A consumer brand wants an egg-shaped companion robot for the home, made for it under contract. It sits on a desk or bedside table, listens, answers aloud through an online service and turns its head toward whoever speaks. One lit eye in a dark face shows whether it is listening. It notices a hand laid on its head. It has no arms or wheels.

It sells as a middle-priced gift, so cost matters, but the white gloss shell, black face and rose-gold accent must look clean from all sides. Children will twist the head, lean on it and pick the robot up by it. A repairer with hand tools must be able to change the rechargeable cell.

The brand already ships a 5 V, 2 A adapter with a micro-USB B plug, whose moulded body measures up to 10.6 × 8.5 mm.

The maker builds small appliances. It has, or buys nearby, machining, casting, sheet metal, plastics, rubber, printing, coating, electronics and packing, with catalogue suppliers for the rest.

| Need | Target or limit |
|---|---|
| Volume | 50,000 a year |
| Size | at most 145 × 145 × 205 mm high |
| Mass | at most 750 g |
| Head turn | 45° each way, at 45°/s |
| Rated drive torque at the head | 0.06 N m |
| Squeeze on a finger by the turning head | at most 15 N |
| Hand leaning on the crown | 100 N |
| Snatched up by the head | 20 N |
| Head twisted by hand past its travel | 2 N m, no damage |
| Tilt before it tips over | at least 15° |
| Rated power | 7 W, never over 2 A |
| Use away from the adapter | at least 2 h |
| Room temperature | 5 to 35 °C |
| Safety | IEC 62368-1 |

The designer's answer:

**What the brief asks of the neck**

The neck sets the design. It must turn the head gently, carry 100 N down and 20 N up, survive a 2 N m twist and let wires through. The rest is packing: cell, sound, electronics and drive in a cup about 125 mm across.

**1. Two one-piece shells, and a core that drops in**

The egg is cut once, at the neck. The cup widens toward its rim and the dome toward its lower edge, so each leaves a mould whole. Two halves with a vertical seam would be easier to fill with parts, but the seam would cross the gloss. The body's electronics, sound and drive therefore form one core, lowered into the cup and held by four screws under the foot pad. The ABS shells have 2.2 mm walls. The egg is 125 mm wide and 184 mm high, or 129.2 mm over the flank nubs.

**2. A geared motor beside the axis**

A small 5 V geared stepper gives 0.034 N m and runs to 15 rpm. Placed on the axis, it would miss the 0.06 N m and block the wires. It hangs in front instead, its shaft 21.7 mm from the axis, and an 18-tooth pinion drives a 36-tooth gear, module 0.8.

- Torque: 0.034 × 2 × 0.9 = 0.061 N m.
- Speed: 15 rpm is 90°/s, halved to 45°/s.
- Finger: the head's edge slopes 7°, so the turning head wedges a finger in the gap. Where the wedge is flattest only friction resists the head: at a coefficient of 0.1 and 62.5 mm radius the squeeze is 0.061 / (0.1 × 0.0625) = 10 N. Twice the torque would give 20 N and break the limit even there.

Accelerating the head needs little: about 0.0004 kg m² brought to 45°/s in 0.1 s takes 0.003 N m. With bearing and harness drag I estimate 0.01 N m in all.

**3. One hollow bearing, clamped both ways**

A plain bush 7 mm long with 0.1 mm play would let the head's edge rock by 0.1 × 62 / 7 = 0.9 mm. I use one 6804 ball bearing, 20 × 32 × 7 mm, which takes thrust both ways. Its seats are moulded, so crush ribs centre both rings. Deck tower and acetal spindle end 0.3 mm short of their steel plates, so the screws clamp the rings, the inner one through the clutch hub. Both plates carry the body when someone lifts the head.

**4. A clutch for hands, a stop for wires**

A twist of 2 N m would put 1 N m on the motor's gears, which I expect to suffer from about 0.06 N m. The neck gear therefore sits on a 45° cone of a keyed hub, pressed by a 15 N wave washer. Cone and washer face together give friction × (21.2 N × 11.7 mm + 15 N × 12.3 mm), or 0.09 N m at a coefficient of 0.21. The useful window is 0.06 to 0.12 N m.

At 50° each way a notch in the neck meets a rib on the deck. A 2 N m twist presses there with 2 / 0.0296 = 68 N on about 5.6 mm², or 12 MPa. Two webs of the dome stand in notches of the collar's lip and pass the twist on, to spare the dome's screws.

After a slip, the motor's step count is wrong. A flag on the collar shades an optical switch when the head looks ahead, which resets the count at less cost than an encoder.

**5. Wires that twist instead of a slip ring**

With 50° each way, two leads can simply twist in the bore. The larger plug measures 9.25 × 3.2 mm, 9.8 mm across its corners, and passes the 10.2 mm hole in the retaining plate. The leads are tied to a post under the deck and another in the head, with a slack loop between.

**6. Sound out of the back**

A front outlet would mark the clean chest, and the motor and main board need that room. A 40 mm driver faces back, in a closed box of about 85 cm³ that runs forward under the main board. A 36 mm duct with a foam seal leads straight to a 500 mm² grille. The box hangs on three rubber grommets, to keep its shaking from the microphones in the crown.

**7. An eye made of lamps**

A flat screen sits badly behind a curved face: across 40 mm, the 57 mm radius at eye height falls away by 3.6 mm. The eye needs only states, so white and blue lamps shine through diffusing lenses behind one smoked polycarbonate visor. Two black tubes keep the colours apart. A copper electrode under the crown senses the hand.

**8. Cell low, and reachable**

The 2 Ah pouch cell lies in a pocket of the chassis, open below. Four screws free the core and expose it, and a pull tab releases its tape. The chassis is flame-retardant PC-ABS V0 because it surrounds the cell. A thermistor limits charging to 2 to 44 °C.

A 53 g steel ballast lies under the cell with an insulating film between. It lowers the centre of mass by about 6 mm, worth some 1.5° of tilt.

The cup's wall is built inward round the socket as an 11.2 × 9 mm pocket for the plug's body. Dowels on the chassis take the push on the port board.

**Making 50,000 a year**

- Shells, frames, lenses and gears: injection moulded. The volume pays for slides at the flank openings, grille and visor seat. Inner ribs and posts get about 0.6° of draft.
- Neck gear: acetal, for low friction. Spindle: acetal too, which holds its size in damp air. Pinion and clutch hub: PA6, so that unlike plastics rub.
- Bearing plate, retaining plate and ballast: stamped steel, zinc plated. Friction washer: stamped stainless steel. Touch electrode: stamped copper, tin plated.
- Pads, gaskets and cell film: die cut.
- Rim insert: moulded, then painted rose gold.
- Bought: motor, bearing, speaker, cell, switches, springs, grommets, plugs and 39 thread-forming screws. Four boards are made to drawing.

**Assembly, from the inside out**

1. Bond the lenses into the light mask; screw mask and eye board to the head frame.
2. Bond visor, electrode and meshes into the dome; add the microphone board.
3. Build the neck on its deck: bearing, plate, home switch, spindle, then clutch, gear and motor from below. Thread the two head leads through and tie them under the deck.
4. Close the speaker box round its driver.
5. Fill the chassis with cell, port board, speaker box and main board, and plug in port and speaker. Screw the deck on from below and connect the main board's other plugs, the cell last.
6. Snap in the rim insert, screw on collar and head frame, tie the leads to the frame, and fit the dome with two screws from behind.
7. Fit flanks, key and ballast in the cup, lower the core in, drive four screws and stick on the foot pad.

For service, the two screws in the neck gap free the dome. The cell needs the foot pad peeled off, and probably a new pad.

**Check against the brief**

| Target | Verdict |
|---|---|
| Volume | moulding, stamping and die cutting suit it; the assembly time for 50,000 a year has to be worked out |
| Size | met: 129.2 × 125 × 184 mm of 145 × 145 × 205 |
| Mass | met by estimate: 650 g of 750 |
| 45° each way | met; stops at 50° |
| 45°/s | to be tested: reached only at the motor's top speed, where it has least torque |
| 0.06 N m | to be tested: 0.034 × 2 × 0.9 = 0.061 at slow speed, enough only if the gears reach their 90%. Turning the head uses about 0.01 of it, which is load on the drive and doesn't lower its rating. If torque or speed falls short, a stronger motor must go in |
| Finger squeeze | to be tested: 10 N at the head's edge, and 0.061 / (0.1 × 0.054) = 11 N where the gap is narrowest, at 54 mm radius. Beside the neck the same sum gives 0.061 / (0.1 × 0.0305) = 20 N, but the dished rim insert makes the gap 5 mm wider there, less at most 2 mm for the slopes, so a finger is caught farther out first. The motor may exceed its rating, and a clutch at 0.12 N m would pass 0.12 / (0.1 × 0.054) = 22 N, so the drive must be capped at 15 × 0.1 × 0.054 = 0.08 N m |
| 100 N on the crown | to be tested. As a plain cantilever from the spindle's flange the collar's floor sees 100 × 38 / (2π × 20) = 30 N mm per mm. In 2 mm ABS that would be 45 MPa, about its yield, so the floor is 3 mm thick over the neck, for 45 × (2 / 3)² = 20 MPa. The 2 mm bowl round the neck sees 100 × 27.5 / (2π × 30.5) = 14 N mm per mm, or about 22 MPa. The sums leave out the help of the neck's and bowl's walls, but also spread evenly a load that comes through four ribs and two webs. Its peak has to be worked out, and the bowl thickened if that nears yield |
| 20 N lift | to be tested: the dome's screws lie 16 mm behind the axis, so it levers on its rear ribs and they carry 20 × 50 / 34 = 29 N, 15 N each |
| 2 N m twist | to be tested: 12 MPa at the stop |
| Tilt | met by estimate: atan(27.5 / 70) = 21°, against 15°; the centre of mass may lie 27.5 − 70 × tan 15° = 8.7 mm off the axis |
| 7 W, 2 A | mean about (0.7 + 0.25) × 5 = 4.8 W with charging; crests 0.4 + 0.9 + 0.4 + 0.25 = 1.95 A, to be tested; if they pass 2 A, charging must pause |
| 2 h unplugged | to be tested: 2 Ah / 0.7 A = 2.9 h |
| 5 to 35 °C | to be tested, for heat at the cell while charging |
| IEC 62368-1 | to be tested |
| Cell change | met, with hand tools |
| Adapter's plug | to be tested: its pocket leaves 0.3 and 0.25 mm a side |
| Hearing, voice, touch | to be tested: microphones 34 mm apart, electrode under 3 mm of ABS |
| Clean look | to be judged on first mouldings, for sink marks |
| Cost | not costed; parts, tools and assembly have to be priced |

The weak spots stay open. Charging at 0.25 A spares the adapter but takes over 8 h. The clutch's window is narrow and depends on friction, so its slip must be measured new and worn, and the spring changed if it strays. Sound leaves at the back, so a wall behind the robot will colour it. The brand has yet to be asked about charging time and sound.

I won't release the model that follows until its collar has been tested under the 100 N.

design.py (build123d, millimetres) builds the pieces and their assembly, and ends with product, the parts list, where each made piece names the folder of its shop programs. Its other words: bodies: what moves as one, the first standing still; joins: how the copies of a body hold; joints: a tree, each at 0 in the pose drawn; stops: copies that meet at the end of a range; couples: gears, screws, belts and cables; followers: pushed along until they touch; cables: drawn only; order: each copy with the way it comes from, and how far; show: about six seconds of the product at work; in_place: wound, tied or threaded where it sits; limbs: a latch, tab or flap that bends as part of its piece; yearly: how many are made in a year; spec: the ratings, loads, sizes and flows of such a product; drives: what moves each axis. Part 1 of 3:

FILE: design.py
"""Egg-shaped home companion robot: a head that turns on a cup-shaped body, with one lit eye in a smoked visor."""
import math
from functools import cache

from build123d import *


# The shells and frames have their origin on the neck's axis at table level, and face -y.
# Bearings are in degrees from the front, counter-clockwise seen from above.

# ---- Moulding and fastening
SHELL = 2.2  # wall of the outer shells
WALL = 2  # wall of the inner mouldings
RIB = 1.2
DRAFT = 0.6
PLAY = 0.15
BOND = 0.1  # adhesive film
SMALL_PILOT, SMALL_CLEAR, SMALL_BOSS = 1.7, 2.4, 4.8  # for 2.2 mm thread-forming screws
PILOT, CLEAR, BOSS = 2.3, 3.2, 6.2  # for 2.9 mm thread-forming screws
PILOT_DEPTH = 9
WELL, WELL_BOSS = 6.4, 9.8  # a tube that lets screw and driver through
DOWEL, DOWEL_HOLE = 2, 2.2  # moulded locating pins
BOARD = 1.6

# ---- The egg: each outline is a Bezier curve through (radius, height) poles
WIDTH, HEIGHT = 125, 184
CUP_CURVE = ((17, 0), (62, 0), (62, 71), (WIDTH / 2, 106))
DOME_CURVE = ((WIDTH / 2, 101), (WIDTH / 2, 171), (20, HEIGHT), (0, HEIGHT))
RIM_Z, RIM_SLOPE = 99, 5  # the body's rim falls toward the chest
EDGE_Z, EDGE_SLOPE, EDGE_Y = 114.5, 7, -0.6  # the head's lower edge falls toward the face
EDGE_ROUND = 0.6
HEAD_TURN, HEAD_RANGE, HEAD_STOP = -20, 45, 50
RIM = Plane(origin=(0, 0, RIM_Z)).rotated((RIM_SLOPE, 0, 0))
EDGE = Plane(origin=(0, EDGE_Y, EDGE_Z)).rotated((EDGE_SLOPE, 0, 0))

# ---- Body cup, foot and ballast
FOOT_D, FOOT_T = 55, 2  # the pad's thickness
FLOOR_Z = FOOT_T + SHELL
BALLAST_D, BALLAST_T, BALLAST_GAP, BALLAST_NOTCH, BALLAST_ROUND = 54, 3.5, 0.5, 10.8, 2
LINER_T = 0.25  # a film between the ballast and the cell's foil
BASE_SCREWS = [(x, y) for x in (-9, 9) for y in (-21, 21)]
CUP_RIBS, CUP_RIB_Z = (45, 135, 225, 315), (48, 87)  # they centre the deck
BASE_SPIGOT, BASE_SPIGOT_H, LEAD_IN = 4.4, 1, 15  # the chassis stands on four tapered spigots in the cup's bosses
CORE_KEY, CORE_KEY_R, CORE_KEY_Z, CORE_SLOT, CORE_SLOT_MOUTH = 212, 54, (34, 96), 1.6, 5  # a taller rib clocks the deck first
GRILLE_Z, GRILLE_PITCH, GRILLE_SLOT, GRILLE_WEB = 56, 4, 2.4, 2  # sound outlet at the back, 500 mm2
GRILLE_ROWS = (9.5, 13.5, 15.5, 16.5, 16.5, 15.5, 13.5, 9.5)  # lengths of its slots
FLANK_W, FLANK_H, FLANK_Z, FLANK_BORDER, FLANK_FLANGE, FLANK_BACK = 38, 43, 61.5, 2.5, 2, 3.9
NUB_R, NUB_TIP, NUB_Z, NUB_UNDER = 14, 64.6, 73, 71.5
STAKES, STAKE_X, STAKE_D, STAKE_HEAD, STAKE_TAIL = [(-7, 58), (7, 58)], 54.6, 2.4, 4.2, 3.6

# ---- Rim insert
DISH_R, DISH_HOLE_R, DISH_LAND_R = 59.7, 32, 58.3
DISH_TOP = ((30, -8.3), (47, -5.2), (DISH_LAND_R, 0))  # radius, and depth under the rim
DISH_UNDER = ((30, -10.3), (47, -7.3), (62, -1.2))
DISH_SLOT, DISH_SLOT_AT = (14, 2), (49.3, -20.5)
SNAP_X, SNAP_Y, SNAP_W, SNAP_T, SNAP_CATCH, SNAP_NOSE, SNAP_WINDOW = 38, 32, 6, 1.2, 0.6, 3, 2.6
SNAP_SLOPE = 10  # the catching face draws the insert down, and is too flat to cam out
DISH_LEGS, DISH_LEG_W, DISH_KEY, DISH_KEY_D = [(x, y) for x in (-19, 19) for y in (-47, 47)], 7, (0, 50), 2.6

# ---- Chassis
CHASSIS_Z = FLOOR_Z + BALLAST_T + BALLAST_GAP
TRAY_Z = CHASSIS_Z + WALL
TUB_OUTER = ((0, CHASSIS_Z), (33.5, CHASSIS_Z), (44, 19), (50.6, 34))
TUB_INNER = ((0, TRAY_Z), (32.7, TRAY_Z), (42.3, 20.1), (48.4, 34))
COLUMN_R, COLUMN_D, COLUMN_CORE = 45, 6.8, 3.6
DECK_COLUMNS, DECK_COLUMN_Z, LEG_SEAT = (60, 122, 238, 300), 58, 0.8
COLUMN_MOUTH, COLUMN_MOUTH_Z = 6, 31  # each column's well is slotted outward where it leaves the tub, so that it ends in a land
BOARD_SCREWS, BOX_SCREWS = [(-34.5, -12), (-14, -40), (14, -40), (34.5, -12)], [(0, -37.5), (-35.5, 11.5), (35.5, 11.5)]
GATE_PAD, GATE_PAD_D = (0, -30), 4
CELL_W, CELL_L, CELL_T, CELL_BOARD, CELL_PLAY, CELL_SWELL, CELL_PAD = 34, 52, 10, 4, 0.6, 1, (44, 28, 1)  # pouch cell 103450
CELL_Z = CHASSIS_Z + CELL_SWELL
POCKET_Z, POCKET_WALL = CELL_Z + CELL_T + CELL_PAD[2], 1.8
POCKET_NOTCH, PULL_TAB = (13, 12), (15, 9)  # a notch at each end: for the cell's plug, and for a fingertip and the pad's tab
PORT_NOTCH_W, PORT_NOTCH_Y, BOX_NOTCH_W, BOX_NOTCH_Y, BOX_NOTCH_Z = 35, 34, 62, 26, 23

# ---- Port board and power key
PORT_Z, PORT_W, PORT_Y = 17.6, 31, (20.2, 40.3)
PORT_TOP = PORT_Z + BOARD
PORT_SCREWS, PORT_WIRES, PORT_WIRE_PITCH = [(-12, 29), (12, 29)], (0, 25.2), 4.2
PORT_DOWELS = [(-12.6, 23.2), (12.6, 23.2)]  # they take the push on the plug
USB_X, USB_FACE, USB_SHELL, USB_MOUTH, USB_DEEP = -2, PORT_Y[1] + 0.65, (7.5, 5, 2.5), (6.9, 1.85), 4.1  # micro-USB B, its flare included
USB_Z = PORT_TOP + USB_SHELL[2] / 2
USB_POCKET, USB_POCKET_DRAFT, USB_THROAT, USB_FUNNEL = (11.2, 9), 3, (7.6, 2.6), 0.7  # takes a plug's body of 10.6 x 8.5, and leads its shell in
GUIDE_Y, GUIDE_FLOOR, GUIDE_WALL = USB_FACE + 0.4, 0.9, 1.7  # the cup's wall is built out to the reset switch, and to the socket, where a plug's shell of 5.4 goes home
SWITCH_Y, SWITCH_BODY, SWITCH_BUTTON, SWITCH_REACH, SWITCH_TRAVEL = 38.3, (4.5, 2.5, 3.3), (2, 1.2), 2.1, 0.2
SWITCH_Z = PORT_TOP + SWITCH_BODY[2] / 2
KEY_X, KEY_Z, KEY_SIZE, KEY_PROUD, KEY_PLAY, KEY_STEM, KEY_HOLLOW = 12, 22, (8, 5.4), 0.8, 0.5, 2.4, (5, 1.5)
KEY_GAP = 0.6  # idle stroke before the switch: more than cup, chassis and board can stray together
ARM_W, ARM_T, ARM_GAP, ARM_ROOT, KEY_FOOT = 4, 1, 0.3, (49.5, 33.5), (12, 4)  # the key's spring arm; its root as (y, z)
KEY_RIB, KEY_RIB_Z = (20.5, 47.4), 35.2  # a notch in the arm's foot sits on this rib of the cup
RESET_X, RESET_D, RESET_DRAFT = -12, 1.2, 4

# ---- Speaker and its box: the cone plays through a short, sealed duct straight at the grille
BOX_Y, BOX_W, BOX_Z, BOX_TOP, BOX_ROUND = 17.5, 58, 23.5, 80.7, 8  # 85 cm3 of air
BOX_FRONT_Y, BOX_STEP_Z = -31, 44.5  # the box's low part lies under the main board
JOINT_Y, JOINT_LAP, TONGUE_T, LIP_PROUD = BOX_Y + WALL, 2.5, 1.2, 0.3  # a bonded lap joint: the baffle's lip goes over the box's tongue
BAFFLE_Y, BAFFLE_W, BAFFLE_Z, BAFFLE_TOP = 41.1, 52, 28, 80.3
DUCT_BORE, DUCT_WALL, DUCT_GAP, STRIP = 36, 2.4, 2, 3  # a foam strip closes the gap to the cup
EAR_Z, EAR_T, EAR_W, EAR_HOLE = 33, 1.5, 11.4, 6
GROMMET_D, GROMMET_BORE, GROMMET_LIP, GROMMET_SQUEEZE, SPIGOT_D = 9, 4, 1.5, 0.5, 4.4
BOX_SEAT_Z, SPIGOT_Z = EAR_Z - GROMMET_LIP, EAR_Z + EAR_T + GROMMET_LIP - GROMMET_SQUEEZE
WASHER_BORE, WASHER_D, WASHER_T = 2.7, 8, 0.8  # DIN 9021 M2.5
SPEAKER_W, SPEAKER_CUT, SPEAKER_PITCH, SPEAKER_HOLE, SPEAKER_SHEET = 40, 37, 33, 3.2, 0.8
SPEAKER_DEEP, SPEAKER_BASKET, MAGNET_D, MAGNET_T, MAGNET_BORE, POLE_T = 18, 8, 30, 6, 14, 2
SPEAKER_SCREWS, SPEAKER_PILOT_DEPTH = [(x * SPEAKER_PITCH / 2, y * SPEAKER_PITCH / 2) for x in (-1, 1) for y in (-1, 1)], 6.4
GASKET_W, GASKET_BORE, GASKET_T, GASKET_SQUEEZE, STANDOFF_D = 44, 36, 2, 0.65, 4.4
SPEAKER_Y = BAFFLE_Y - GASKET_T + GASKET_SQUEEZE - SPEAKER_SHEET
SOUND = Plane(origin=(0, 0, GRILLE_Z), x_dir=(1, 0, 0), z_dir=(0, 1, 0))  # its z is the distance behind the axis
MAGNET_PAD_D, MAGNET_PAD_T = 24, 2
SPEAKER_WIRE, SPEAKER_WIRE_D, SPEAKER_WIRE_PITCH, SEAL_D, SEAL_HEAD = (-21.5, 64), 1.1, 1.4, 3.4, (6, 1)

# ---- Main board: 30 mm under the deck, so that a finger reaches its plugs
MAIN_Z, MAIN_R, MAIN_REAR_Y, MAIN_NOTCH_D = 47.5, 46, 15.5, 10.4
MAIN_TOP = MAIN_Z + BOARD
# Plug families: pitch, length beyond the outer pins, width and height of the socket, height when plugged
FAMILIES = {"PH": (2, 3.9, 4.5, 6, 8), "XH": (2.5, 4.9, 5.75, 7, 9.8), "PicoBlade": (1.25, 3, 3.2, 4.2, 5.7)}
SOCKET_WALL, SOCKET_FLOOR, SOCKET_KEY, PLUG_GRIP = 0.5, 1.4, 1.6, 0.04
PLUGS = {"Head": ("PicoBlade", 5), "Microphone": ("PicoBlade", 6), "Home": ("PicoBlade", 4),
         "Motor": ("XH", 5), "Port": ("PH", 5), "Cell": ("XH", 3), "Speaker": ("PH", 2)}
MAIN_SOCKETS = {"Head": (-26.7, -24.1, -48), "Microphone": (-22.3, -20.1, -48), "Motor": (26, -26, 90), "Speaker": (-10, 10, 90),
                "Home": (38.5, 10, 90), "Port": (29.5, 8, 90), "Cell": (39.5, -2, 90)}

# ---- Head harness: two leads, whose plugs pass the spindle's bore; tied to a post under the deck and to one on the head frame
HARNESS_BEARING, HARNESS_WIRE, HARNESS_HOLE = MAIN_SOCKETS["Head"][2], 0.8, (12, 9)
TIE_BUNDLE, TIE_W, TIE_T, TIE_HEAD, TIE_POST_END = 5.6, 2.5, 1, (3.6, 5, 4.7), 3.5
DECK_TIE_R, DECK_TIE_Z, HEAD_TIE_Y, HEAD_TIE_Z = 19, 68, 1, 119

# ---- Neck drive
MODULE, PINION_TEETH, GEAR_TEETH, PRESSURE_ANGLE, BACKLASH = 0.8, 18, 36, 20, 0.2
CENTRES = MODULE * (PINION_TEETH + GEAR_TEETH) / 2 + 0.1  # opened for the scatter of the mouldings
DECK_Z, DECK_T, DECK_R, DECK_SKIRT, LEG_D = 82, 2.6, 56, 3, 6.8
DECK_TOP = DECK_Z + DECK_T
DECK_WINDOWS, DECK_WINDOW_R, DECK_WINDOW_W, DECK_WINDOW_ARC = (90, 270), 35.5, 11, 24
BEARING_BORE, BEARING_D, BEARING_W, BEARING_Z = 20, 32, 7, 85  # 6804
BEARING_TOP = BEARING_Z + BEARING_W
SEAT_GAP, JOURNAL_GAP = 0.35, 0.12  # both moulded seats stand clear of the bearing and centre it by crush ribs
CRUSH, CRUSH_D, CRUSH_RIBS = 0.12, 1.6, range(30, 360, 60)
NIP = 0.3  # tower and spindle end so far short of their plates, which therefore clamp both rings
INNER_RING_D, OUTER_RING_D, INNER_SHOULDER, OUTER_SHOULDER = 23.8, 24.2, 23.2, 29.2
PLATE_T, PLATE_D, PLATE_EAR, PLATE_SCREW_R, PLATE_SCREWS = 1.5, 38, 7.2, 20, (15, 165, 270)
MOTOR_D, MOTOR_H, MOTOR_OFFSET, MOTOR_PITCH, MOTOR_EAR, MOTOR_EAR_T, MOTOR_HOLE = 28, 19, 8, 35, 7, 0.8, 4.2
MOTOR_HUB, MOTOR_HUB_H, MOTOR_COVER_W, MOTOR_COVER_OUT = 9, 1.5, 14.6, 17
SHAFT_D, SHAFT_L, SHAFT_FLATS, FLATS_L, SHAFT_PRESS, SHAFT_RECESS = 5, 10, 3, 6, 0.08, (7, 0.8)
MOTOR_Z, MOTOR_POST, MOTOR_PILOT, MOTOR_PEGS, PEG_D, PEG_REACH = 71.5, 7.4, 2.8, (50, 120, 240, 310), 2.6, 3
MOTOR_Y = -CENTRES - MOTOR_OFFSET
MOTOR_SCREWS = [(-MOTOR_PITCH / 2, MOTOR_Y), (MOTOR_PITCH / 2, MOTOR_Y)]
GEAR_Z, GEAR_W, PINION_W = MOTOR_Z + SHAFT_L - FLATS_L, 5.5, 5
# Slip clutch: a wave washer presses the gear onto a cone of the keyed hub with 15 N, which also centres it. It lets go at 0.09 N m,
# and within its tolerances between 0.06 (the drive's torque) and 0.12 N m (where the motor's gears would be forced)
CLUTCH_D, CLUTCH_BORE, CLUTCH_CONE, SHIM_T = 26.6, 22.4, 1.2, 0.5
GEAR_PLAY = 0.2  # the gear's bore stays clear of the hub when that swells in damp air
WAVE_T, WAVE_FREE, WAVE_FITTED, WAVE_BITE = 0.2, 3.2, 1.6, 0.2  # a closed ring, 9.4 N/mm
HUB_D, HUB_DRAFT, HUB_FLANGE_D, HUB_FLANGE_T, HUB_FLAT_R, HUB_FLATS, HUB_PLAY = 22, 1, 25.8, 1.8, 9, (60, 180, 300), 0.11
HUB_PIN_R, HUB_PIN_D, HUB_PIN_HOLE, HUB_CRUSH = 9.9, 1.2, 1.4, 0.04
HUB_Z = GEAR_Z - SHIM_T - WAVE_FITTED
SPINDLE_Z = HUB_Z + NIP
RETAINER_T, RETAINER_BORE, RETAINER_SCREW_R, RETAINER_SCREWS, LOBE_D = 1, 10.2, 7.3, (0, 120, 240), 4.4
SPINDLE_BORE, SPINDLE_TOP_BORE, SPINDLE_FLANGE_R, SPINDLE_SCREW_R, SPINDLE_SCREWS = 15, 19, 20, 16.5, (60, 180, 300)
SPINDLE_DOWELS = (0, 120)  # they locate the collar and the head frame, one way only
HOME_BEARING, HOME_LEAD_SLOT = 90, 2
HOME_BODY, HOME_SLOT, HOME_SLOT_Z, HOME_EAR_T, HOME_SCREW_X = (5, 7.2, 8), 3.6, 2.6, 1.8, 6.5
SCREW_HEADS = {2.2: (4.2, 1.8), 2.9: (5.5, 2.4), 3.5: (6.6, 2.9)}
FLAG_R, FLAG_W, FLAG_T, FLAG_CLEAR, FLAG_WEB_Z = 23.6, 5, 1.6, 1.2, 94
FLAG_Z = DECK_TOP + HOME_EAR_T + SCREW_HEADS[2.2][1] + FLAG_CLEAR  # over the switch's screw, and 3.2 mm deep in its slot
HOME = Rot(0, 0, HOME_BEARING)
STOP_R, STOP_ARC, STOP_Z, NOTCH_Z = (28.3, 30.9), 24, 88.8, 89.3  # a rib on the deck stands in a notch of the neck

# ---- Collar and neck
NECK_R, NECK_Z, NECK_ROUND = 30.5, 85.6, 2.5
COLLAR_R, COLLAR_LIP, COLLAR_DEPTH, COLLAR_LEAN, COLLAR_ROUND = 59, 1.5, 9, 14, 6.5
COLLAR_FLOOR_Z, COLLAR_FLOOR_T = 109, 3  # thicker than the other walls: it carries a hand that leans on the crown
COLLAR_FLOOR_TOP = COLLAR_FLOOR_Z + COLLAR_FLOOR_T
# The dome stands on the collar's lip with four ribs and two webs; two screws, driven from behind in the neck gap, hold the webs
DOME_RIBS, DOME_RIB_R = (66, 150, 210, 294), 55.5
DOME_SCREWS, WEB_Y, WEB_T, WEB_W, WEB_BELOW = [(-47, 112.6), (47, 112.6)], 16, 1.2, 6, 2.4
DOME_WELL, DOME_BOSS = 4.8, (4.4, 7)
WELL_MOUTH, WELL_MOUTH_Y, WELL_MOUTH_LEAN = 4.4, 25.5, 45  # each well's mouth is slotted down and outward, so that it ends in a land
WEB_SINK, WEB_NOTCH, WEB_NOTCH_DRAFT = 1.2, 1.6, 3  # the webs stand in two notches of the lip, which take a twist of the head against its stop

# ---- Visor and eye: half the visor's outline (x, z) on a plane before the face, drawn in toward one point
VISOR_OUTLINE = ((0, 183.8), (30.5, 179.8), (54, 163), (60, 143), (54.5, 131), (33.5, 122.7), (0, 119.8))
VISOR_PLANE_Y, VISOR_APEX = -60, (0, 30, 135)
VISOR_T, VISOR_LAND, VISOR_LEDGE, VISOR_PLAY, VISOR_BOND = 2, 1, 3.2, 0.25, 0.25
MASK_INSET, MASK_T, MASK_LIFT = 3.7, 1.8, 4
EYE_Z, PUPIL_D, IRIS_D, IRIS_DROP, HALO_D = 140, 14.6, 20, 1.3, 28  # the eye lies behind the visor, in a shallow round recess of the mask
HALO_DEPTH, LENS_FRONT, LENS_BACK, LENS_FLOOR = 0.5, 2.9, 4.8, 6.5
PUPIL_CHANNEL, IRIS_TUBE, IRIS_LAMP_R, IRIS_LAMPS = 10.6, 24, 9.2, (20, 60, 100, 260, 300, 340)
IRIS_SLOT_W, IRIS_SLOT_R, IRIS_SLOT_DROP, IRIS_SLOT_ARC = 2.8, 9, 0.9, (16, 120)
EYE = Plane(origin=(0, 0, EYE_Z), x_dir=(1, 0, 0), z_dir=(0, -1, 0))  # its z is the distance forward of the axis
STATUS_Z, STATUS_W, STATUS_H, STATUS_STROKE = 164.2, 5.8, 5.4, 1.1
FRAME_Y, FRAME_W, FRAME_POST_W, FRAME_TOP, FRAME_GUSSET = -26.4, 47, 9, 146, 16
EYE_SCREWS, EYE_SCREW_DEPTH = [(-19.5, 0), (19.5, 0)], 15
EYE_BOARD_OUTLINE = ((23.5, -18), (23.5, 12), (6, 26.5))
EYE_SOCKET = (0, -15, 0)

# ---- Crown
MIC_Z, MIC_BOARD_W, MIC_BOARD_Y, MIC_BOARD_ROUND = 175.8, 44, (-14, 14), 12
MIC_PORTS, MIC_PORT_D, MIC_TUBE, MIC_HOLE = [(-17, 0), (17, 0)], 1.2, 5.6, 0.5  # short ports with little air behind them resonate at 10 kHz, and a mesh damps them
MIC_SCREWS, MIC_SCREW_DEPTH, MIC_SOCKET = [(0, -10.5), (0, 10.5)], 5.6, (0, 4, 180)
MIC_GASKET_D, MIC_GASKET_BORE, MIC_GASKET_T, MIC_SQUEEZE, MESH_D, MESH_T = 8, 2, 2, 0.7, 4.4, 0.1
MIC_TUBE_Z = MIC_Z + MIC_GASKET_T - MIC_SQUEEZE + MESH_T
ELECTRODE_D, ELECTRODE_T, ELECTRODE_Z = 15, 0.3, 181
TOUCH_PAD, FINGER_L, FINGER_W, FINGER_T, FINGER_H = (0, -3), 4, 2, 0.15, 5.1  # a spring contact on the board presses on the electrode

ON_FLOOR = (Align.CENTER, Align.CENTER, Align.MIN)
HANGING = (Align.CENTER, Align.CENTER, Align.MAX)


# ---- Features that many pieces share

def tan(degrees):
    return math.tan(math.radians(degrees))


def around(radius, bearings, y=0):
    """Points on a circle about the axis, by their bearings."""
    return [(radius * math.sin(math.radians(b)), y - radius * math.cos(math.radians(b))) for b in bearings]


def level(z):
    return Plane.XY.offset(z)


def upright(y):
    """A sketch plane across y, with x to the right and z up; it looks forward."""
    return Plane.XZ.offset(-y)


def posts(points, d, tip, root, mode=Mode.ADD, plane=Plane.XY, draft=DRAFT):
    """Round posts, or the holes that core pins leave: d across at the tip, wider by the draft toward the root."""
    length = abs(root - tip)
    with Locations(plane), Locations(*[Location((x, y, tip), (0 if root > tip else 180, 0, 0)) for x, y in points]):
        if draft:
            Cone(d / 2, d / 2 + length * tan(draft), length, align=ON_FLOOR, mode=mode)
        else:
            Cylinder(d / 2, length, align=ON_FLOOR, mode=mode)


def holes(points, d, start, end, plane=Plane.XY):
    posts(points, d, start, end, Mode.SUBTRACT, plane, draft=0)


def pilots(points, d, mouth, floor, plane=Plane.XY):
    """Drafted holes for thread-forming screws, d across at half their depth."""
    posts(points, d - abs(floor - mouth) * tan(DRAFT), floor, mouth, Mode.SUBTRACT, plane)


def dowels(points, root, length, d=DOWEL):
    """Locating pins with a tapered tip; they point down if the length is negative."""
    lead = math.copysign(0.4, length)
    posts(points, d, root + length - lead, root, draft=0)
    posts(points, d - 2 * abs(lead) * tan(30), root + length, root + length - lead, draft=30)


def ribs(places, length, thickness, tip, root, mode=Mode.ADD, plane=Plane.XY):
    """Straight ribs of that length and thickness at the tip, wider by the draft toward the root."""
    grow = 2 * abs(root - tip) * tan(DRAFT)
    for place in places:
        with BuildSketch(plane.offset(root)) as foot:
            with Locations(place):
                Rectangle(length + grow, thickness + grow)
        with BuildSketch(plane.offset(tip)) as top:
            with Locations(place):
                Rectangle(length, thickness)
        loft([foot.sketch, top.sketch], ruled=True, mode=mode)


def sector(radii, arc, root, tip, mode=Mode.ADD):
    """A drafted piece of a ring that spans so many degrees about the rear."""
    with BuildSketch(level(root)) as piece:
        Circle(radii[1])
        Circle(radii[0], mode=Mode.SUBTRACT)
        Polygon((0, 0), *around(2 * radii[1], (180 - arc / 2, 180, 180 + arc / 2)), align=None, mode=Mode.INTERSECT)
    extrude(piece.sketch, amount=tip - root, taper=DRAFT, mode=mode)


def tie_post(place, tie_z, root):
    """A half-round post: the harness lies on its flat front, and a cable tie goes round both."""
    grow = (abs(tie_z - root) - TIE_W / 2) * tan(DRAFT)
    with BuildSketch(level(root)) as half:
        with Locations(place):
            Circle(TIE_BUNDLE / 2 + grow)
            Rectangle(2 * TIE_BUNDLE, TIE_BUNDLE, align=(Align.CENTER, Align.MAX), mode=Mode.SUBTRACT)
    extrude(half.sketch, amount=tie_z - root + math.copysign(TIE_POST_END, tie_z - root), taper=DRAFT)


def turned(*points):
    """The solid that a (radius, height) polygon sweeps about z."""
    with BuildPart() as ring:
        with BuildSketch(Plane.XZ):
            Polygon(*points, align=None)
        revolve(axis=Axis.Z)
    return ring.part


@cache
def skin(curve, inset=0):
    """The cup's or the dome's outer body, or the body that lies an even inset inside it."""
    line = Edge.make_bezier(*curve)
    steps = [k / 16 for k in range(17)]
    points = [line @ u + (line % u).rotate(Axis.Z, 90) * inset for u in steps]
    start, end = points[0], points[-1]
    with BuildPart() as body:
        with BuildSketch(Plane.XZ.rotated((0, 0, 135))):
            with BuildLine():
                add(Edge.make_spline(points, [line % 0, line % 1], scale=False) if inset else line)
                Polyline(*([end, (0, end.Y)] if curve[-1][0] else [end]), (0, start.Y), start)
            make_face()
        revolve(axis=Axis.Z)
        if curve == CUP_CURVE:
            split(bisect_by=level(FOOT_T + inset))
    return body.part


def layer(curve, outer, inner, within):
    """The part of a solid that lies between two insets of the skin."""
    with BuildPart() as patch:
        add(within)
        add(skin(curve, outer), mode=Mode.INTERSECT)
        add(skin(curve, inner), mode=Mode.SUBTRACT)
    return patch.part


def edges_on(part, plane):
    return part.edges().filter_by(lambda e: all(abs(plane.to_local_coords(e @ u).Z) < 0.01 for u in (0.2, 0.5, 0.7)))


# ---- Body

def flank_oval(grow=0):
    with BuildPart() as oval:
        with BuildSketch(Plane.YZ.offset(WIDTH / 3)):
            with Locations((0, FLANK_Z)):
                Ellipse(FLANK_W / 2 + grow, FLANK_H / 2 + grow)
        extrude(amount=WIDTH / 3)
    return oval.part


def key_prism(size, z, radius, grow=0, taper=0, x=KEY_X):
    """A rounded rectangle above or at the power key, drawn out through the cup's back."""
    with BuildPart() as prism:
        with BuildSketch(upright(WIDTH / 4)):
            with Locations((x, z)):
                RectangleRounded(size[0] + 2 * grow, size[1] + 2 * grow, radius + grow)
        extrude(amount=-WIDTH / 2.5, taper=taper)
    return prism.part


def port_openings(grow=0):
    """The plug's pocket with its funnel, the reset pin's guide and the key's opening."""
    floor, reach = GUIDE_Y + GUIDE_FLOOR, WIDTH * 0.6
    flare = (reach - floor) * tan(USB_POCKET_DRAFT)
    with BuildPart() as openings:
        for sections in (((floor, USB_POCKET, 0, 2), (reach, USB_POCKET, flare, 2)),
                         ((floor - USB_FUNNEL, USB_THROAT, 0, 0.6), (floor, USB_THROAT, USB_FUNNEL, 0.6)),
                         ((USB_FACE, USB_THROAT, 0, 0.6), (floor - USB_FUNNEL, USB_THROAT, 0, 0.6))):
            for y, size, wider, radius in sections:
                with BuildSketch(upright(y)):
                    with Locations((USB_X, USB_Z)):
                        RectangleRounded(*[side + 2 * (wider + grow) for side in size], radius + wider + grow)
            loft(ruled=True)
        posts([(RESET_X, SWITCH_Z)], RESET_D + 2 * grow, -USB_FACE, -reach, plane=Plane.XZ, draft=RESET_DRAFT)
        add(key_prism(KEY_SIZE, KEY_Z, 2, KEY_PLAY + grow))
    return openings.part


def port_guides():
    """The blocks inside the cup that hold the plug's pocket and the reset pin's guide."""
    deep, low = 14, TRAY_Z
    with BuildPart() as guides:
        ribs([Pos(USB_X, GUIDE_Y + deep / 2)], USB_POCKET[0] + 2 * GUIDE_WALL, deep, USB_Z + USB_POCKET[1] / 2 + GUIDE_WALL, low)
        ribs([Pos(RESET_X + 0.5, GUIDE_Y + 0.45 + deep / 2)], RESET_D + 2 * GUIDE_WALL + 1, deep, SWITCH_Z + RESET_D / 2 + GUIDE_WALL, low)
        add(skin(CUP_CURVE, SHELL / 2), mode=Mode.INTERSECT)
    return guides.part


def grille():
    with BuildPart() as slots:
        with BuildSketch(SOUND.offset(WIDTH / 3)):
            for k, length in enumerate(GRILLE_ROWS):
                with Locations((0, (k - (len(GRILLE_ROWS) - 1) / 2) * GRILLE_PITCH)):
                    with GridLocations(length + GRILLE_WEB, 0, 2, 1):
                        SlotOverall(length, GRILLE_SLOT)
        extrude(amount=WIDTH / 4)
    return slots.part


@cache
def cup_shell():
    """The cup before its side openings."""
    rib_r = DECK_R + PLAY
    with BuildPart() as webs:
        ribs([Rot(0, 0, b) * Pos(rib_r + 4, 0) for b in CUP_RIBS], 8, 1, CUP_RIB_Z[1], CUP_RIB_Z[0])
        add(turned((0, DECK_TOP), (rib_r - 0.5, DECK_TOP), (rib_r + 2, RIM_Z - 10), (0, RIM_Z - 10)), mode=Mode.SUBTRACT)  # lead-in
        ribs([Rot(0, 0, CORE_KEY) * Pos(0, -CORE_KEY_R - 4)], 1, 8, CORE_KEY_Z[1], CORE_KEY_Z[0])
        ribs([Pos(KEY_RIB[0], KEY_RIB[1] + 2)], RIB, 4, KEY_RIB_Z, KEY_Z)
        add(skin(CUP_CURVE, SHELL / 2), mode=Mode.INTERSECT)
    with BuildPart() as cup:
        add(skin(CUP_CURVE))
        split(bisect_by=RIM, keep=Keep.BOTTOM)
        add(skin(CUP_CURVE, SHELL), mode=Mode.SUBTRACT)
        fillet(edges_on(cup.part, RIM).sort_by(SortBy.LENGTH)[-1], EDGE_ROUND)
        add(webs.part)
        add(port_guides())
        posts(BASE_SCREWS, WELL_BOSS, CHASSIS_Z, FOOT_T + 1, draft=2)
        posts(BASE_SCREWS, BASE_SPIGOT + PLAY, CHASSIS_Z - BASE_SPIGOT_H - 0.1, TRAY_Z, Mode.SUBTRACT, draft=LEAD_IN)
        posts(BASE_SCREWS, WELL, CHASSIS_Z - SHELL, 0, Mode.SUBTRACT, draft=2)
        holes(BASE_SCREWS, CLEAR, 0, TRAY_Z)
    return cup.part


def make_body_cup():
    with BuildPart() as cup:
        add(cup_shell())
        with PolarLocations(0, 2):
            add(flank_oval(), mode=Mode.SUBTRACT)
        add(port_openings(), mode=Mode.SUBTRACT)
        add(grille(), mode=Mode.SUBTRACT)
    return cup.part


def make_flank_bezel():
    with BuildPart() as border:
        add(flank_oval(-PLAY))
        add(flank_oval(-FLANK_BORDER), mode=Mode.SUBTRACT)
    with BuildPart() as bezel:
        add(layer(CUP_CURVE, SHELL + BOND, FLANK_BACK, flank_oval(FLANK_FLANGE)))
        add(layer(CUP_CURVE, 0, SHELL + 1, border.part))
        posts(STAKES, BOSS, STAKE_X, STAKE_X + 1.6, plane=Plane.YZ)  # flat seats for the stakes
        holes(STAKES, STAKE_D + 0.2, STAKE_X - 1, WIDTH / 2, Plane.YZ)
    return bezel.part


def nub(inset=0):
    """The half dome at the top of a flank panel, or the hollow behind it."""
    with BuildPart() as dome:
        with Locations((NUB_TIP - NUB_R, 0, NUB_Z)):
            Sphere(NUB_R - inset, rotation=(0, 0, 180))
        split(bisect_by=Plane(origin=(WIDTH / 2, 0, NUB_UNDER + inset)).rotated((0, -4, 0)))
    return dome.part


def make_flank_panel(staked=True):
    outline = flank_oval(-FLANK_BORDER - PLAY)
    head_t = STAKE_TAIL * (STAKE_D / STAKE_HEAD) ** 2
    with BuildPart() as panel:
        add(skin(CUP_CURVE))
        add(nub())
        add(outline, mode=Mode.INTERSECT)
        add(skin(CUP_CURVE, SHELL + BOND), mode=Mode.SUBTRACT)
        add(nub(WALL), mode=Mode.SUBTRACT)
        posts(STAKES, STAKE_D, STAKE_X - (0 if staked else STAKE_TAIL), STAKE_X + 3.5, plane=Plane.YZ, draft=0)
        if staked:
            posts(STAKES, STAKE_HEAD, STAKE_X, STAKE_X - head_t, plane=Plane.YZ, draft=0)
    return panel.part


def key_hollow(grow=0):
    return layer(CUP_CURVE, SHELL / 2 - grow, 2 * SHELL, key_prism(KEY_HOLLOW, SWITCH_Z + KEY_STEM / 2 + KEY_HOLLOW[1] / 2 + 0.1, 0.6, grow))


def make_key_cap():
    back, root_z, stem_y = SHELL + ARM_GAP + ARM_T, ARM_ROOT[1], SWITCH_Y + SWITCH_REACH + KEY_GAP
    foot = key_prism(KEY_FOOT, root_z + KEY_FOOT[1] / 2, 1, x=KEY_X + KEY_FOOT[0] / 2)
    with BuildPart() as outline:
        add(key_prism(KEY_SIZE, KEY_Z, 2, grow=0.15, taper=DRAFT))
        add(key_prism((ARM_W, root_z - KEY_Z + 2), (root_z + KEY_Z) / 2 + 1, 1, x=KEY_X + ARM_W / 2 - 0.3))
        add(foot)
    with BuildPart() as cap:
        add(layer(CUP_CURVE, SHELL + ARM_GAP, back, outline.part))  # the spring arm follows the wall
        add(layer(CUP_CURVE, -KEY_PROUD, back - ARM_T / 2, key_prism(KEY_SIZE, KEY_Z, 2, grow=0.15, taper=DRAFT)))
        add(layer(CUP_CURVE, SHELL + BOND, back - ARM_T / 2, foot))  # bonded to the cup
        add(key_prism((RIB + 2 * PLAY, KEY_FOOT[1]), KEY_RIB_Z + 0.05 - KEY_FOOT[1] / 2, 0.1, x=KEY_RIB[0]), mode=Mode.SUBTRACT)
        add(key_hollow(), mode=Mode.SUBTRACT)
        posts([(KEY_X, SWITCH_Z)], KEY_STEM, -stem_y, -stem_y - 4.5, plane=Plane.XZ)
    return cap.part


def make_foot_pad():
    with BuildPart() as pad:
        Cylinder(FOOT_D / 2, FOOT_T, align=ON_FLOOR)
    return pad.part


def ballast_outline():
    with BuildSketch() as outline:
        Circle(BALLAST_D / 2)
        for x, y in BASE_SCREWS:
            SlotCenterPoint((1.5 * x, 1.5 * y), (x, y), BALLAST_NOTCH, mode=Mode.SUBTRACT)
        fillet(vertices().filter_by(lambda v: math.hypot(v.X, v.Y) > BALLAST_D / 2 - 0.01 and abs(v.Y) > 1), BALLAST_ROUND)
    return outline.sketch


def make_ballast():
    with BuildPart() as ballast:
        extrude(ballast_outline(), amount=BALLAST_T)
    return ballast.part


def make_cell_liner():
    with BuildPart() as liner:
        extrude(ballast_outline(), amount=LINER_T)
    return liner.part


def dish_layer(upper, lower):
    """The ring between two rows of (radius, depth) about the normal of the body's rim."""
    with BuildPart() as ring:
        with BuildSketch(Plane(RIM.origin, x_dir=RIM.x_dir, z_dir=-RIM.y_dir)):
            with BuildLine():
                ThreePointArc(*lower)
                ThreePointArc(*upper)
                Polyline(upper[-1], (lower[-1][0], upper[-1][1]), lower[-1])
                Line(upper[0], lower[0])
            make_face()
        revolve(axis=Axis(RIM.origin, RIM.z_dir))
    return ring.part


def make_rim_insert():
    nose_z, root_z, face = DECK_Z - SNAP_NOSE, RIM_Z + 6, SNAP_X + PLAY + SNAP_CATCH
    catch_z = DECK_Z - SNAP_CATCH * tan(SNAP_SLOPE)
    with BuildPart() as under:
        ribs([Pos(x * (SNAP_X - SNAP_T / 2), y * SNAP_Y) for x in (-1, 1) for y in (-1, 1)], SNAP_T, SNAP_W, nose_z, root_z)
        for y in (-SNAP_Y, SNAP_Y):
            with BuildSketch(upright(y)):
                Polygon((SNAP_X - 0.5, nose_z), (SNAP_X, nose_z), (face, catch_z - 0.5), (face, catch_z),
                        (SNAP_X - 0.5, catch_z + (face - SNAP_X + 0.5) * tan(SNAP_SLOPE)), align=None)
                mirror(about=Plane.YZ)
            extrude(amount=SNAP_W / 2 - 0.3, both=True)
        ribs([Pos(p) for p in DISH_LEGS], DISH_LEG_W, RIB, DECK_TOP, root_z)
        posts([DISH_KEY], DISH_KEY_D, DECK_Z, root_z)
        add(dish_layer(((30, 15), (44, 16), (DISH_LAND_R, 15)), [(r, z + 1) for r, z in DISH_UNDER]), mode=Mode.SUBTRACT)
    with BuildPart() as dish:
        add(dish_layer(DISH_TOP, DISH_UNDER))
        posts([(0, 0)], 2 * DISH_R, DECK_Z, EDGE_Z, Mode.INTERSECT, draft=0)
        holes([(0, 0)], 2 * DISH_HOLE_R, DECK_Z, EDGE_Z)  # the neck turns freely in it
        with BuildSketch(level(DECK_Z)):
            with Locations(DISH_SLOT_AT):
                SlotOverall(*DISH_SLOT, rotation=90)
        extrude(amount=EDGE_Z - DECK_Z, mode=Mode.SUBTRACT)
        add(under.part)
    return dish.part


def tub(rows):
    return turned(*rows, (rows[-1][0], DECK_Z), (0, DECK_Z))


def cell_pocket(grow=0):
    """The cell's room, which is open from below."""
    with BuildPart() as pocket:
        ribs([Pos(0, 0)], CELL_L + 2 * (CELL_PLAY + grow), CELL_W + 2 * (CELL_PLAY + grow), POCKET_Z + grow, CHASSIS_Z)
    return pocket.part


def column_mouths():
    """The slots at the foot of the four wells."""
    with BuildPart() as mouths:
        ribs([Rot(0, 0, b) * Pos(0, -COLUMN_R - COLUMN_MOUTH / 2) for b in DECK_COLUMNS], COLUMN_MOUTH, COLUMN_MOUTH, COLUMN_MOUTH_Z, CHASSIS_Z)
    return mouths.part


def make_chassis():
    deck, board, box = around(COLUMN_R, DECK_COLUMNS), BOARD_SCREWS, BOX_SCREWS
    spigot_z = CHASSIS_Z - BASE_SPIGOT_H
    with BuildPart() as columns:
        posts(deck, WELL_BOSS, DECK_COLUMN_Z + LEG_SEAT, CHASSIS_Z)
        posts(board, COLUMN_D, MAIN_Z, CHASSIS_Z)
        posts(box, GROMMET_D, BOX_SEAT_Z, CHASSIS_Z)
        posts(box, SPIGOT_D, SPIGOT_Z, BOX_SEAT_Z)  # the washers are screwed down on these, so the grommets stay soft
        posts(BASE_SCREWS, BOSS, PORT_Z, CHASSIS_Z)
        posts(PORT_SCREWS, SMALL_BOSS, PORT_Z, CHASSIS_Z)
        posts(PORT_DOWELS, DOWEL + 1.6, PORT_Z, CHASSIS_Z)
        dowels(PORT_DOWELS, PORT_Z, BOARD)
        add(cell_pocket(POCKET_WALL))
        mid_wall = [((a + c) / 2, (b + d) / 2) for (a, b), (c, d) in zip(TUB_OUTER[:-1], TUB_INNER)]
        add(tub(mid_wall + [(TUB_OUTER[-1][0] - 0.3, TUB_OUTER[-1][1])]), mode=Mode.INTERSECT)
    with BuildPart() as chassis:
        add(turned(*TUB_OUTER, *TUB_INNER[::-1]))
        ribs([Pos(0, PORT_NOTCH_Y + 15)], PORT_NOTCH_W, 30, CHASSIS_Z, MAIN_Z, Mode.SUBTRACT)
        ribs([Pos(0, BOX_NOTCH_Y + 15)], BOX_NOTCH_W, 30, BOX_NOTCH_Z, MAIN_Z, Mode.SUBTRACT)
        add(columns.part)
        posts(BASE_SCREWS, BASE_SPIGOT, spigot_z, CHASSIS_Z, draft=LEAD_IN)
        posts([GATE_PAD], GATE_PAD_D, spigot_z, CHASSIS_Z, draft=LEAD_IN)
        add(cell_pocket(), mode=Mode.SUBTRACT)
        ribs([Pos(side * (CELL_L + POCKET_NOTCH[0]) / 2, 0) for side in (-1, 1)], *POCKET_NOTCH, CHASSIS_Z, BOX_Z, Mode.SUBTRACT)
        posts(deck, WELL, DECK_COLUMN_Z - WALL, CHASSIS_Z, Mode.SUBTRACT)
        add(column_mouths(), mode=Mode.SUBTRACT)
        holes(deck, CLEAR, DECK_COLUMN_Z - WALL - 1, DECK_Z)
        posts(deck, LEG_D + PLAY, DECK_COLUMN_Z, DECK_COLUMN_Z + WALL, Mode.SUBTRACT, draft=10)
        posts(board, COLUMN_CORE, MAIN_Z - PILOT_DEPTH, CHASSIS_Z, Mode.SUBTRACT)
        pilots(board, SMALL_PILOT, MAIN_Z, MAIN_Z - PILOT_DEPTH)
        posts(box, GROMMET_D - 2 * POCKET_WALL, BOX_SEAT_Z - WALL, CHASSIS_Z, Mode.SUBTRACT)
        pilots(box, SMALL_PILOT, SPIGOT_Z, BOX_SEAT_Z - WALL)
        pilots(BASE_SCREWS, PILOT, spigot_z, PORT_Z)
        pilots(PORT_SCREWS, SMALL_PILOT, PORT_Z, TRAY_Z)
    return chassis.part


def make_cell_pad():
    with BuildPart() as pad:
        with BuildSketch():
            RectangleRounded(*CELL_PAD[:2], 3)
            with Locations((-CELL_PAD[0] / 2, 0)):
                RectangleRounded(2 * PULL_TAB[0], PULL_TAB[1], 2)  # a pull on this tab stretches the tape, and it lets go
            fillet(vertices().filter_by(lambda v: abs(v.X + CELL_PAD[0] / 2) < 0.01 and abs(v.Y) < PULL_TAB[1]), 2)
        extrude(amount=CELL_PAD[2])
    return pad.part


# ---- Speaker box

def box_body(sections, inset=0):
    """The body through two or more rounded rectangles across y, each as (y, width, bottom, top)."""
    with BuildPart() as body:
        for y, width, low, high in sections:
            with BuildSketch(upright(y)):
                with Locations((0, (low + high) / 2)):
                    RectangleRounded(width - 2 * inset, high - low - 2 * inset, BOX_ROUND - inset)
        loft(ruled=True)
    return body.part


def box_rim(start, end, inset=0, draft=DRAFT):
    """A slice of the box's outline, which the draft narrows toward the rear."""
    lean = (end - start) * tan(draft)
    return box_body(((start, BOX_W, BOX_Z, BOX_TOP), (end, BOX_W - 2 * lean, BOX_Z + lean, BOX_TOP - lean)), inset)


def box_tray(inset=0):
    """The box's low part, or the room in it."""
    lean, end = (BOX_Y - BOX_FRONT_Y) * tan(DRAFT), JOINT_Y if inset else BOX_Y
    with BuildPart() as tray:
        add(box_body(((BOX_FRONT_Y + inset, BOX_W - 2 * lean, BOX_Z + lean, BOX_STEP_Z - lean), (end, BOX_W, BOX_Z, BOX_STEP_Z)), inset))
        fillet(tray.edges().group_by(Axis.Y)[0], 1.5 * WALL - inset)
    return tray.part


def baffle_body(inset=0):
    lip = [(y, BOX_W + 2 * LIP_PROUD, BOX_Z - LIP_PROUD, BOX_TOP + LIP_PROUD) for y in (JOINT_Y, JOINT_Y + JOINT_LAP + 0.4)]
    return box_body((*lip, (BAFFLE_Y + WALL - inset, BAFFLE_W, BAFFLE_Z, BAFFLE_TOP)), inset)


def make_speaker_box():
    ear_z, (_, front_y), (ear_x, ear_y) = EAR_Z + EAR_T / 2, BOX_SCREWS[0], BOX_SCREWS[-1]
    ear_t, inner_x, outer_x = EAR_T - EAR_W * tan(DRAFT), BOX_W / 2 - WALL / 2, ear_x + EAR_W / 2
    with BuildPart() as box:
        add(box_tray())
        add(box_rim(BOX_Y, JOINT_Y))
        add(box_rim(JOINT_Y, JOINT_Y + JOINT_LAP - BOND, WALL - TONGUE_T))
        add(box_rim(JOINT_Y, JOINT_Y + JOINT_LAP, WALL, -DRAFT), mode=Mode.SUBTRACT)
        add(box_tray(WALL), mode=Mode.SUBTRACT)
        ribs([Pos(0, ear_z)], EAR_W, ear_t, EAR_W / 2 - front_y, -BOX_FRONT_Y - 1, plane=Plane.XZ)
        ribs([Pos(side * (inner_x + outer_x) / 2, ear_z) for side in (-1, 1)], outer_x - inner_x, ear_t, EAR_W / 2 - ear_y, -BOX_Y, plane=Plane.XZ)
        holes(BOX_SCREWS, EAR_HOLE, BOX_SEAT_Z, SPIGOT_Z)
        holes([SPEAKER_WIRE], SEAL_D, -BOX_Y, -JOINT_Y, Plane.XZ)
    return box.part


def make_speaker_baffle():
    face, seat, centre = BAFFLE_Y + WALL, SPEAKER_Y + SPEAKER_SHEET, [(0, 0)]
    with BuildPart() as duct:
        posts(centre, DUCT_BORE + 2 * DUCT_WALL, WIDTH / 2, face, plane=SOUND)
        add(skin(CUP_CURVE, SHELL + DUCT_GAP), mode=Mode.INTERSECT)
    with BuildPart() as baffle:
        add(baffle_body())
        fillet(baffle.edges().group_by(Axis.Y)[-1], WALL)
        add(baffle_body(WALL), mode=Mode.SUBTRACT)
        add(box_rim(JOINT_Y, JOINT_Y + JOINT_LAP, WALL - TONGUE_T - BOND), mode=Mode.SUBTRACT)
        add(duct.part)
        posts(SPEAKER_SCREWS, BOSS, seat + SPEAKER_PILOT_DEPTH + 1.1, face - 1, plane=SOUND)
        posts(SPEAKER_SCREWS, STANDOFF_D, seat, BAFFLE_Y, plane=SOUND)  # the speaker's frame seats on these, which sets the gasket's squeeze
        pilots(SPEAKER_SCREWS, PILOT, seat, seat + SPEAKER_PILOT_DEPTH, SOUND)
        posts(centre, DUCT_BORE, BAFFLE_Y, WIDTH / 2, Mode.SUBTRACT, SOUND)
    return baffle.part


def make_speaker_gasket():
    with BuildPart() as gasket:
        with BuildSketch():
            RectangleRounded(GASKET_W, GASKET_W, (GASKET_W - SPEAKER_PITCH) / 2)
            Circle(GASKET_BORE / 2, mode=Mode.SUBTRACT)
            with Locations(*SPEAKER_SCREWS):
                Circle(STANDOFF_D / 2 + 0.1, mode=Mode.SUBTRACT)
        extrude(amount=GASKET_T)
    return gasket.part


def make_magnet_pad():
    with BuildPart() as pad:
        Cylinder(MAGNET_PAD_D / 2, MAGNET_PAD_T, align=ON_FLOOR)
    return pad.part


# ---- Neck

def crush_ribs(radius, tip, root):
    """Round ribs along a bearing's seat, each with a lead-in at its tip."""
    lead = math.copysign(1.5, root - tip)
    posts(around(radius, CRUSH_RIBS), CRUSH_D, tip + lead, root, draft=0)
    posts(around(radius, CRUSH_RIBS), CRUSH_D - 2 * abs(lead) * tan(15), tip, tip + lead, draft=15)


def make_neck_deck():
    legs, plate = around(COLUMN_R, DECK_COLUMNS), around(PLATE_SCREW_R, PLATE_SCREWS)
    home = [tuple((HOME * Pos(HOME_SCREW_X, -FLAG_R)).position)[:2]]
    tower_r, tower_z, skirt_z, lead = BEARING_D / 2 + WALL, BEARING_TOP - NIP, DECK_Z - DECK_SKIRT, 0.5
    seat_r = BEARING_D / 2 + SEAT_GAP
    mouth = seat_r + (BEARING_W - lead) * tan(DRAFT)
    with BuildPart() as deck:
        add(turned((0, DECK_Z), (DECK_R - 1.8, DECK_Z), (DECK_R - 1.6, skirt_z), (DECK_R - 0.2, skirt_z), (DECK_R, DECK_Z), (DECK_R, DECK_TOP), (0, DECK_TOP)))
        posts([(0, 0)], 2 * tower_r, tower_z, DECK_TOP)
        posts(plate, SMALL_BOSS, tower_z, DECK_TOP)
        sector(STOP_R, STOP_ARC, DECK_TOP, STOP_Z)  # the head's hard stop, both ways
        tie_post(Rot(0, 0, HARNESS_BEARING) * Pos(0, -DECK_TIE_R), DECK_TIE_Z, DECK_Z)
        posts(legs, LEG_D, DECK_COLUMN_Z, DECK_Z)
        posts(MOTOR_SCREWS, MOTOR_POST, MOTOR_Z, DECK_Z)
        posts(around(MOTOR_D / 2 + PEG_D / 2 + 0.08, MOTOR_PEGS, MOTOR_Y), PEG_D, MOTOR_Z - PEG_REACH, DECK_Z)  # they centre the motor's can
        posts(home, SMALL_BOSS, skirt_z - 1, DECK_Z)
        add(turned((0, DECK_Z), (OUTER_SHOULDER / 2 - 0.2, DECK_Z), (OUTER_SHOULDER / 2, BEARING_Z), (seat_r, BEARING_Z),
                   (mouth, tower_z - lead), (mouth + lead, tower_z), (0, tower_z)),
            mode=Mode.SUBTRACT)  # seat for bearing 6804
        crush_ribs((BEARING_D + CRUSH_D) / 2 - CRUSH, tower_z - lead, BEARING_Z)
        posts(legs, COLUMN_CORE, DECK_COLUMN_Z + PILOT_DEPTH, DECK_TOP, Mode.SUBTRACT)
        pilots(legs, PILOT, DECK_COLUMN_Z, DECK_COLUMN_Z + PILOT_DEPTH)
        pilots(plate, SMALL_PILOT, tower_z, DECK_TOP)
        pilots(MOTOR_SCREWS, MOTOR_PILOT, MOTOR_Z, DECK_Z)
        pilots(home, SMALL_PILOT, DECK_TOP, skirt_z - 1)
        holes([(0, -CENTRES)], SHAFT_RECESS[0], DECK_Z, DECK_Z + SHAFT_RECESS[1])  # clears the motor's shaft; the deck keeps the pinion on it
        with BuildSketch(level(DECK_Z)):
            for b in DECK_WINDOWS:  # a push rod reaches the plugs below, and the home switch's plug passes
                arc = Edge.make_circle(DECK_WINDOW_R, start_angle=b - 90 - DECK_WINDOW_ARC / 2, end_angle=b - 90 + DECK_WINDOW_ARC / 2)
                SlotArc(arc, DECK_WINDOW_W)
            with GridLocations(2 * (SNAP_X + PLAY) - SNAP_WINDOW, 2 * SNAP_Y, 2, 2):
                Rectangle(SNAP_WINDOW, SNAP_W + 0.8)
            with Locations(DISH_KEY):
                Circle(DISH_KEY_D / 2 + PLAY)
            with Locations(HOME * Pos(0, -FLAG_R)):  # the home switch's leads slide in from the window
                RectangleRounded(3.4, 5.6, 1)
                Rectangle(HOME_LEAD_SLOT, DECK_WINDOW_R - FLAG_R, align=(Align.CENTER, Align.MAX))
        extrude(amount=DECK_T, mode=Mode.SUBTRACT)
        with BuildSketch(Plane.XZ.rotated((0, 0, CORE_KEY)).offset(CORE_KEY_R - 0.4)):  # the slot for the cup's tall rib, with its lead-in
            half = [(CORE_SLOT_MOUTH / 2, skirt_z), (CORE_SLOT / 2, DECK_Z), (CORE_SLOT / 2, DECK_TOP)]
            Polygon(*half, *[(-x, z) for x, z in half[::-1]], align=None)
        extrude(amount=DECK_R - CORE_KEY_R + 1, mode=Mode.SUBTRACT)
    return deck.part


def make_bearing_plate():
    screws = around(PLATE_SCREW_R, PLATE_SCREWS)
    with BuildPart() as plate:
        with BuildSketch():
            Circle(PLATE_D / 2)
            with Locations(*screws):
                Circle(PLATE_EAR / 2)
            fillet(vertices().filter_by(lambda v: abs(math.hypot(v.X, v.Y) - PLATE_D / 2) < 0.01
                                        and min(math.dist((v.X, v.Y), s) for s in screws) < PLATE_EAR / 2 + 0.01), 2)
            Circle(OUTER_SHOULDER / 2, mode=Mode.SUBTRACT)
            with Locations(*screws):
                Circle(SMALL_CLEAR / 2, mode=Mode.SUBTRACT)
        extrude(amount=PLATE_T)
    return plate.part

def journal(grow=0, low=SPINDLE_Z):
    """The spindle's lower end: it passes through bearing 6804, and has three flats for the clutch hub."""
    with BuildPart() as end:
        posts([(0, 0)], BEARING_BORE + 2 * (grow - JOURNAL_GAP - (BEARING_TOP - low) * tan(DRAFT)), low, BEARING_TOP)
        ribs([Rot(0, 0, b) * Pos(0, -HUB_FLAT_R - grow - WALL) for b in HUB_FLATS], BEARING_BORE / 2, 2 * WALL,
             GEAR_Z + GEAR_W + 4 * (HUB_PLAY - grow), low, Mode.SUBTRACT)
    return end.part


def make_spindle():
    flange_z, shoulder, lead = COLLAR_FLOOR_Z - WALL, INNER_SHOULDER / 2, 0.4
    top_r, top_z = shoulder + (flange_z - BEARING_TOP) * tan(DRAFT), COLLAR_FLOOR_TOP - lead
    lobes, bosses = around(RETAINER_SCREW_R, RETAINER_SCREWS), around(SPINDLE_SCREW_R, SPINDLE_SCREWS)
    with BuildPart() as bore:  # the harness's way, with three lobes for the retainer's screws
        add(turned((0, SPINDLE_Z), (SPINDLE_BORE / 2, SPINDLE_Z), (SPINDLE_BORE / 2 + 0.4, BEARING_TOP), (SPINDLE_TOP_BORE / 2, BEARING_TOP + 3),
                   (SPINDLE_TOP_BORE / 2 + 0.2, top_z), (0, top_z)))
        posts(lobes, LOBE_D, SPINDLE_Z + PILOT_DEPTH, SPINDLE_Z, Mode.SUBTRACT)
    with BuildPart() as spindle:
        add(journal())
        chamfer(spindle.edges().group_by(Axis.Z)[0], lead)
        add(turned((0, BEARING_TOP), (shoulder, BEARING_TOP), (top_r, flange_z), (SPINDLE_FLANGE_R, flange_z), (SPINDLE_FLANGE_R, COLLAR_FLOOR_Z),
                   (shoulder, COLLAR_FLOOR_Z), (shoulder, top_z - lead), (shoulder - lead, top_z), (0, top_z)))
        add(bore.part, mode=Mode.SUBTRACT)
        crush_ribs((BEARING_BORE - CRUSH_D) / 2 + CRUSH, BEARING_Z + 0.5, BEARING_TOP)
        posts(bosses, BOSS, flange_z - PILOT_DEPTH, flange_z)
        dowels(around(SPINDLE_SCREW_R, SPINDLE_DOWELS), COLLAR_FLOOR_Z, COLLAR_FLOOR_T + WALL + 0.5)
        pilots(lobes, SMALL_PILOT, SPINDLE_Z, SPINDLE_Z + PILOT_DEPTH - 1.5)
        pilots(bosses, PILOT, COLLAR_FLOOR_Z, flange_z - PILOT_DEPTH)
    return spindle.part


def gear_outline(teeth):
    """Involute teeth, the first on +x; each wheel gives up half of the backlash."""
    pitch = MODULE * teeth / 2
    base, tip, root = pitch * math.cos(math.radians(PRESSURE_ANGLE)), pitch + MODULE, pitch - 1.25 * MODULE

    def involute(r):
        angle = math.acos(min(base / r, 1))
        return math.tan(angle) - angle

    def at(r, angle):
        return (r * math.cos(angle), r * math.sin(angle))

    half = math.pi / (2 * teeth) - BACKLASH / (4 * pitch) + involute(pitch)
    radii = [root + (tip - root) * k / 5 for k in range(6)]
    step = 2 * math.pi / teeth
    with BuildSketch() as outline:
        with BuildLine():
            for k in range(teeth):
                rise, fall = ([at(r, k * step + side * (half - involute(r))) for r in radii] for side in (-1, 1))
                Spline(*rise)
                ThreePointArc(rise[-1], at(tip, k * step), fall[-1])
                Spline(*fall)
                ThreePointArc(fall[0], at(root, (k + 0.5) * step), at(root, (k + 1) * step - half + involute(root)))
        make_face()
    return outline.sketch


def make_clutch_hub():
    cone_z, shoulder, flange = GEAR_Z + GEAR_W - CLUTCH_CONE, INNER_SHOULDER / 2, HUB_FLANGE_D / 2
    tip, top = HUB_D / 2 - (cone_z - HUB_Z) * tan(HUB_DRAFT), GEAR_Z + GEAR_W + HUB_FLANGE_T
    rib_r = BEARING_BORE / 2 - JOURNAL_GAP - (BEARING_TOP - top) * tan(DRAFT) - HUB_CRUSH + CRUSH_D / 4
    with BuildPart() as hub:
        add(turned((0, HUB_Z), (tip - 0.3, HUB_Z), (tip, HUB_Z + 0.3), (HUB_D / 2, cone_z), (flange, cone_z + flange - HUB_D / 2),
                   (flange, top), (shoulder + 0.1, top), (shoulder, BEARING_Z), (0, BEARING_Z)))
        add(journal(HUB_PLAY, HUB_Z), mode=Mode.SUBTRACT)
        chamfer(hub.edges().group_by(Axis.Z)[-1].sort_by(SortBy.RADIUS)[0], 0.4)
        posts(around(rib_r, RETAINER_SCREWS), CRUSH_D / 2, top, HUB_Z, draft=0)  # three ribs centre it on the spindle
        posts(around(rib_r, RETAINER_SCREWS), CRUSH_D / 8, top + 1, top, draft=math.degrees(math.atan(3 * CRUSH_D / 16)))
        dowels(around(HUB_PIN_R, HUB_FLATS), HUB_Z, -RETAINER_T, HUB_PIN_D)
    return hub.part


def make_neck_gear():
    cone_z, bore = GEAR_W - CLUTCH_CONE, HUB_D / 2 + GEAR_PLAY
    with BuildPart() as gear:
        extrude(gear_outline(GEAR_TEETH), amount=GEAR_W)
        add(turned((0, 0), (bore + cone_z * tan(DRAFT), 0), (bore, cone_z + GEAR_PLAY), (HUB_D / 2 + CLUTCH_CONE, GEAR_W), (0, GEAR_W)), mode=Mode.SUBTRACT)
    return gear.part


def make_pinion():
    with BuildPart() as pinion:
        extrude(gear_outline(PINION_TEETH), amount=PINION_W)
        with BuildSketch() as bore:  # pressed on the motor shaft's two flats
            Circle((SHAFT_D - SHAFT_PRESS) / 2)
            Rectangle(SHAFT_D, SHAFT_FLATS - SHAFT_PRESS, mode=Mode.INTERSECT)
        extrude(amount=PINION_W, mode=Mode.SUBTRACT)
        add(turned((3.8, PINION_W - 2), (4.8, PINION_W - 2), (4.9, 0), (3.7, 0)), mode=Mode.SUBTRACT)  # keeps the walls even
    return pinion.part


def make_friction_washer():
    with BuildPart() as washer:
        Cylinder(CLUTCH_D / 2, SHIM_T, align=ON_FLOOR)
        holes([(0, 0)], CLUTCH_BORE, 0, SHIM_T)
    return washer.part


def make_retaining_plate():
    with BuildPart() as plate:
        Cylinder(CLUTCH_D / 2, RETAINER_T, align=ON_FLOOR)
        holes([(0, 0)], RETAINER_BORE, 0, RETAINER_T)
        holes(around(RETAINER_SCREW_R, RETAINER_SCREWS), SMALL_CLEAR, 0, RETAINER_T)
        holes(around(HUB_PIN_R, HUB_FLATS), HUB_PIN_HOLE, 0, RETAINER_T)
    return plate.part
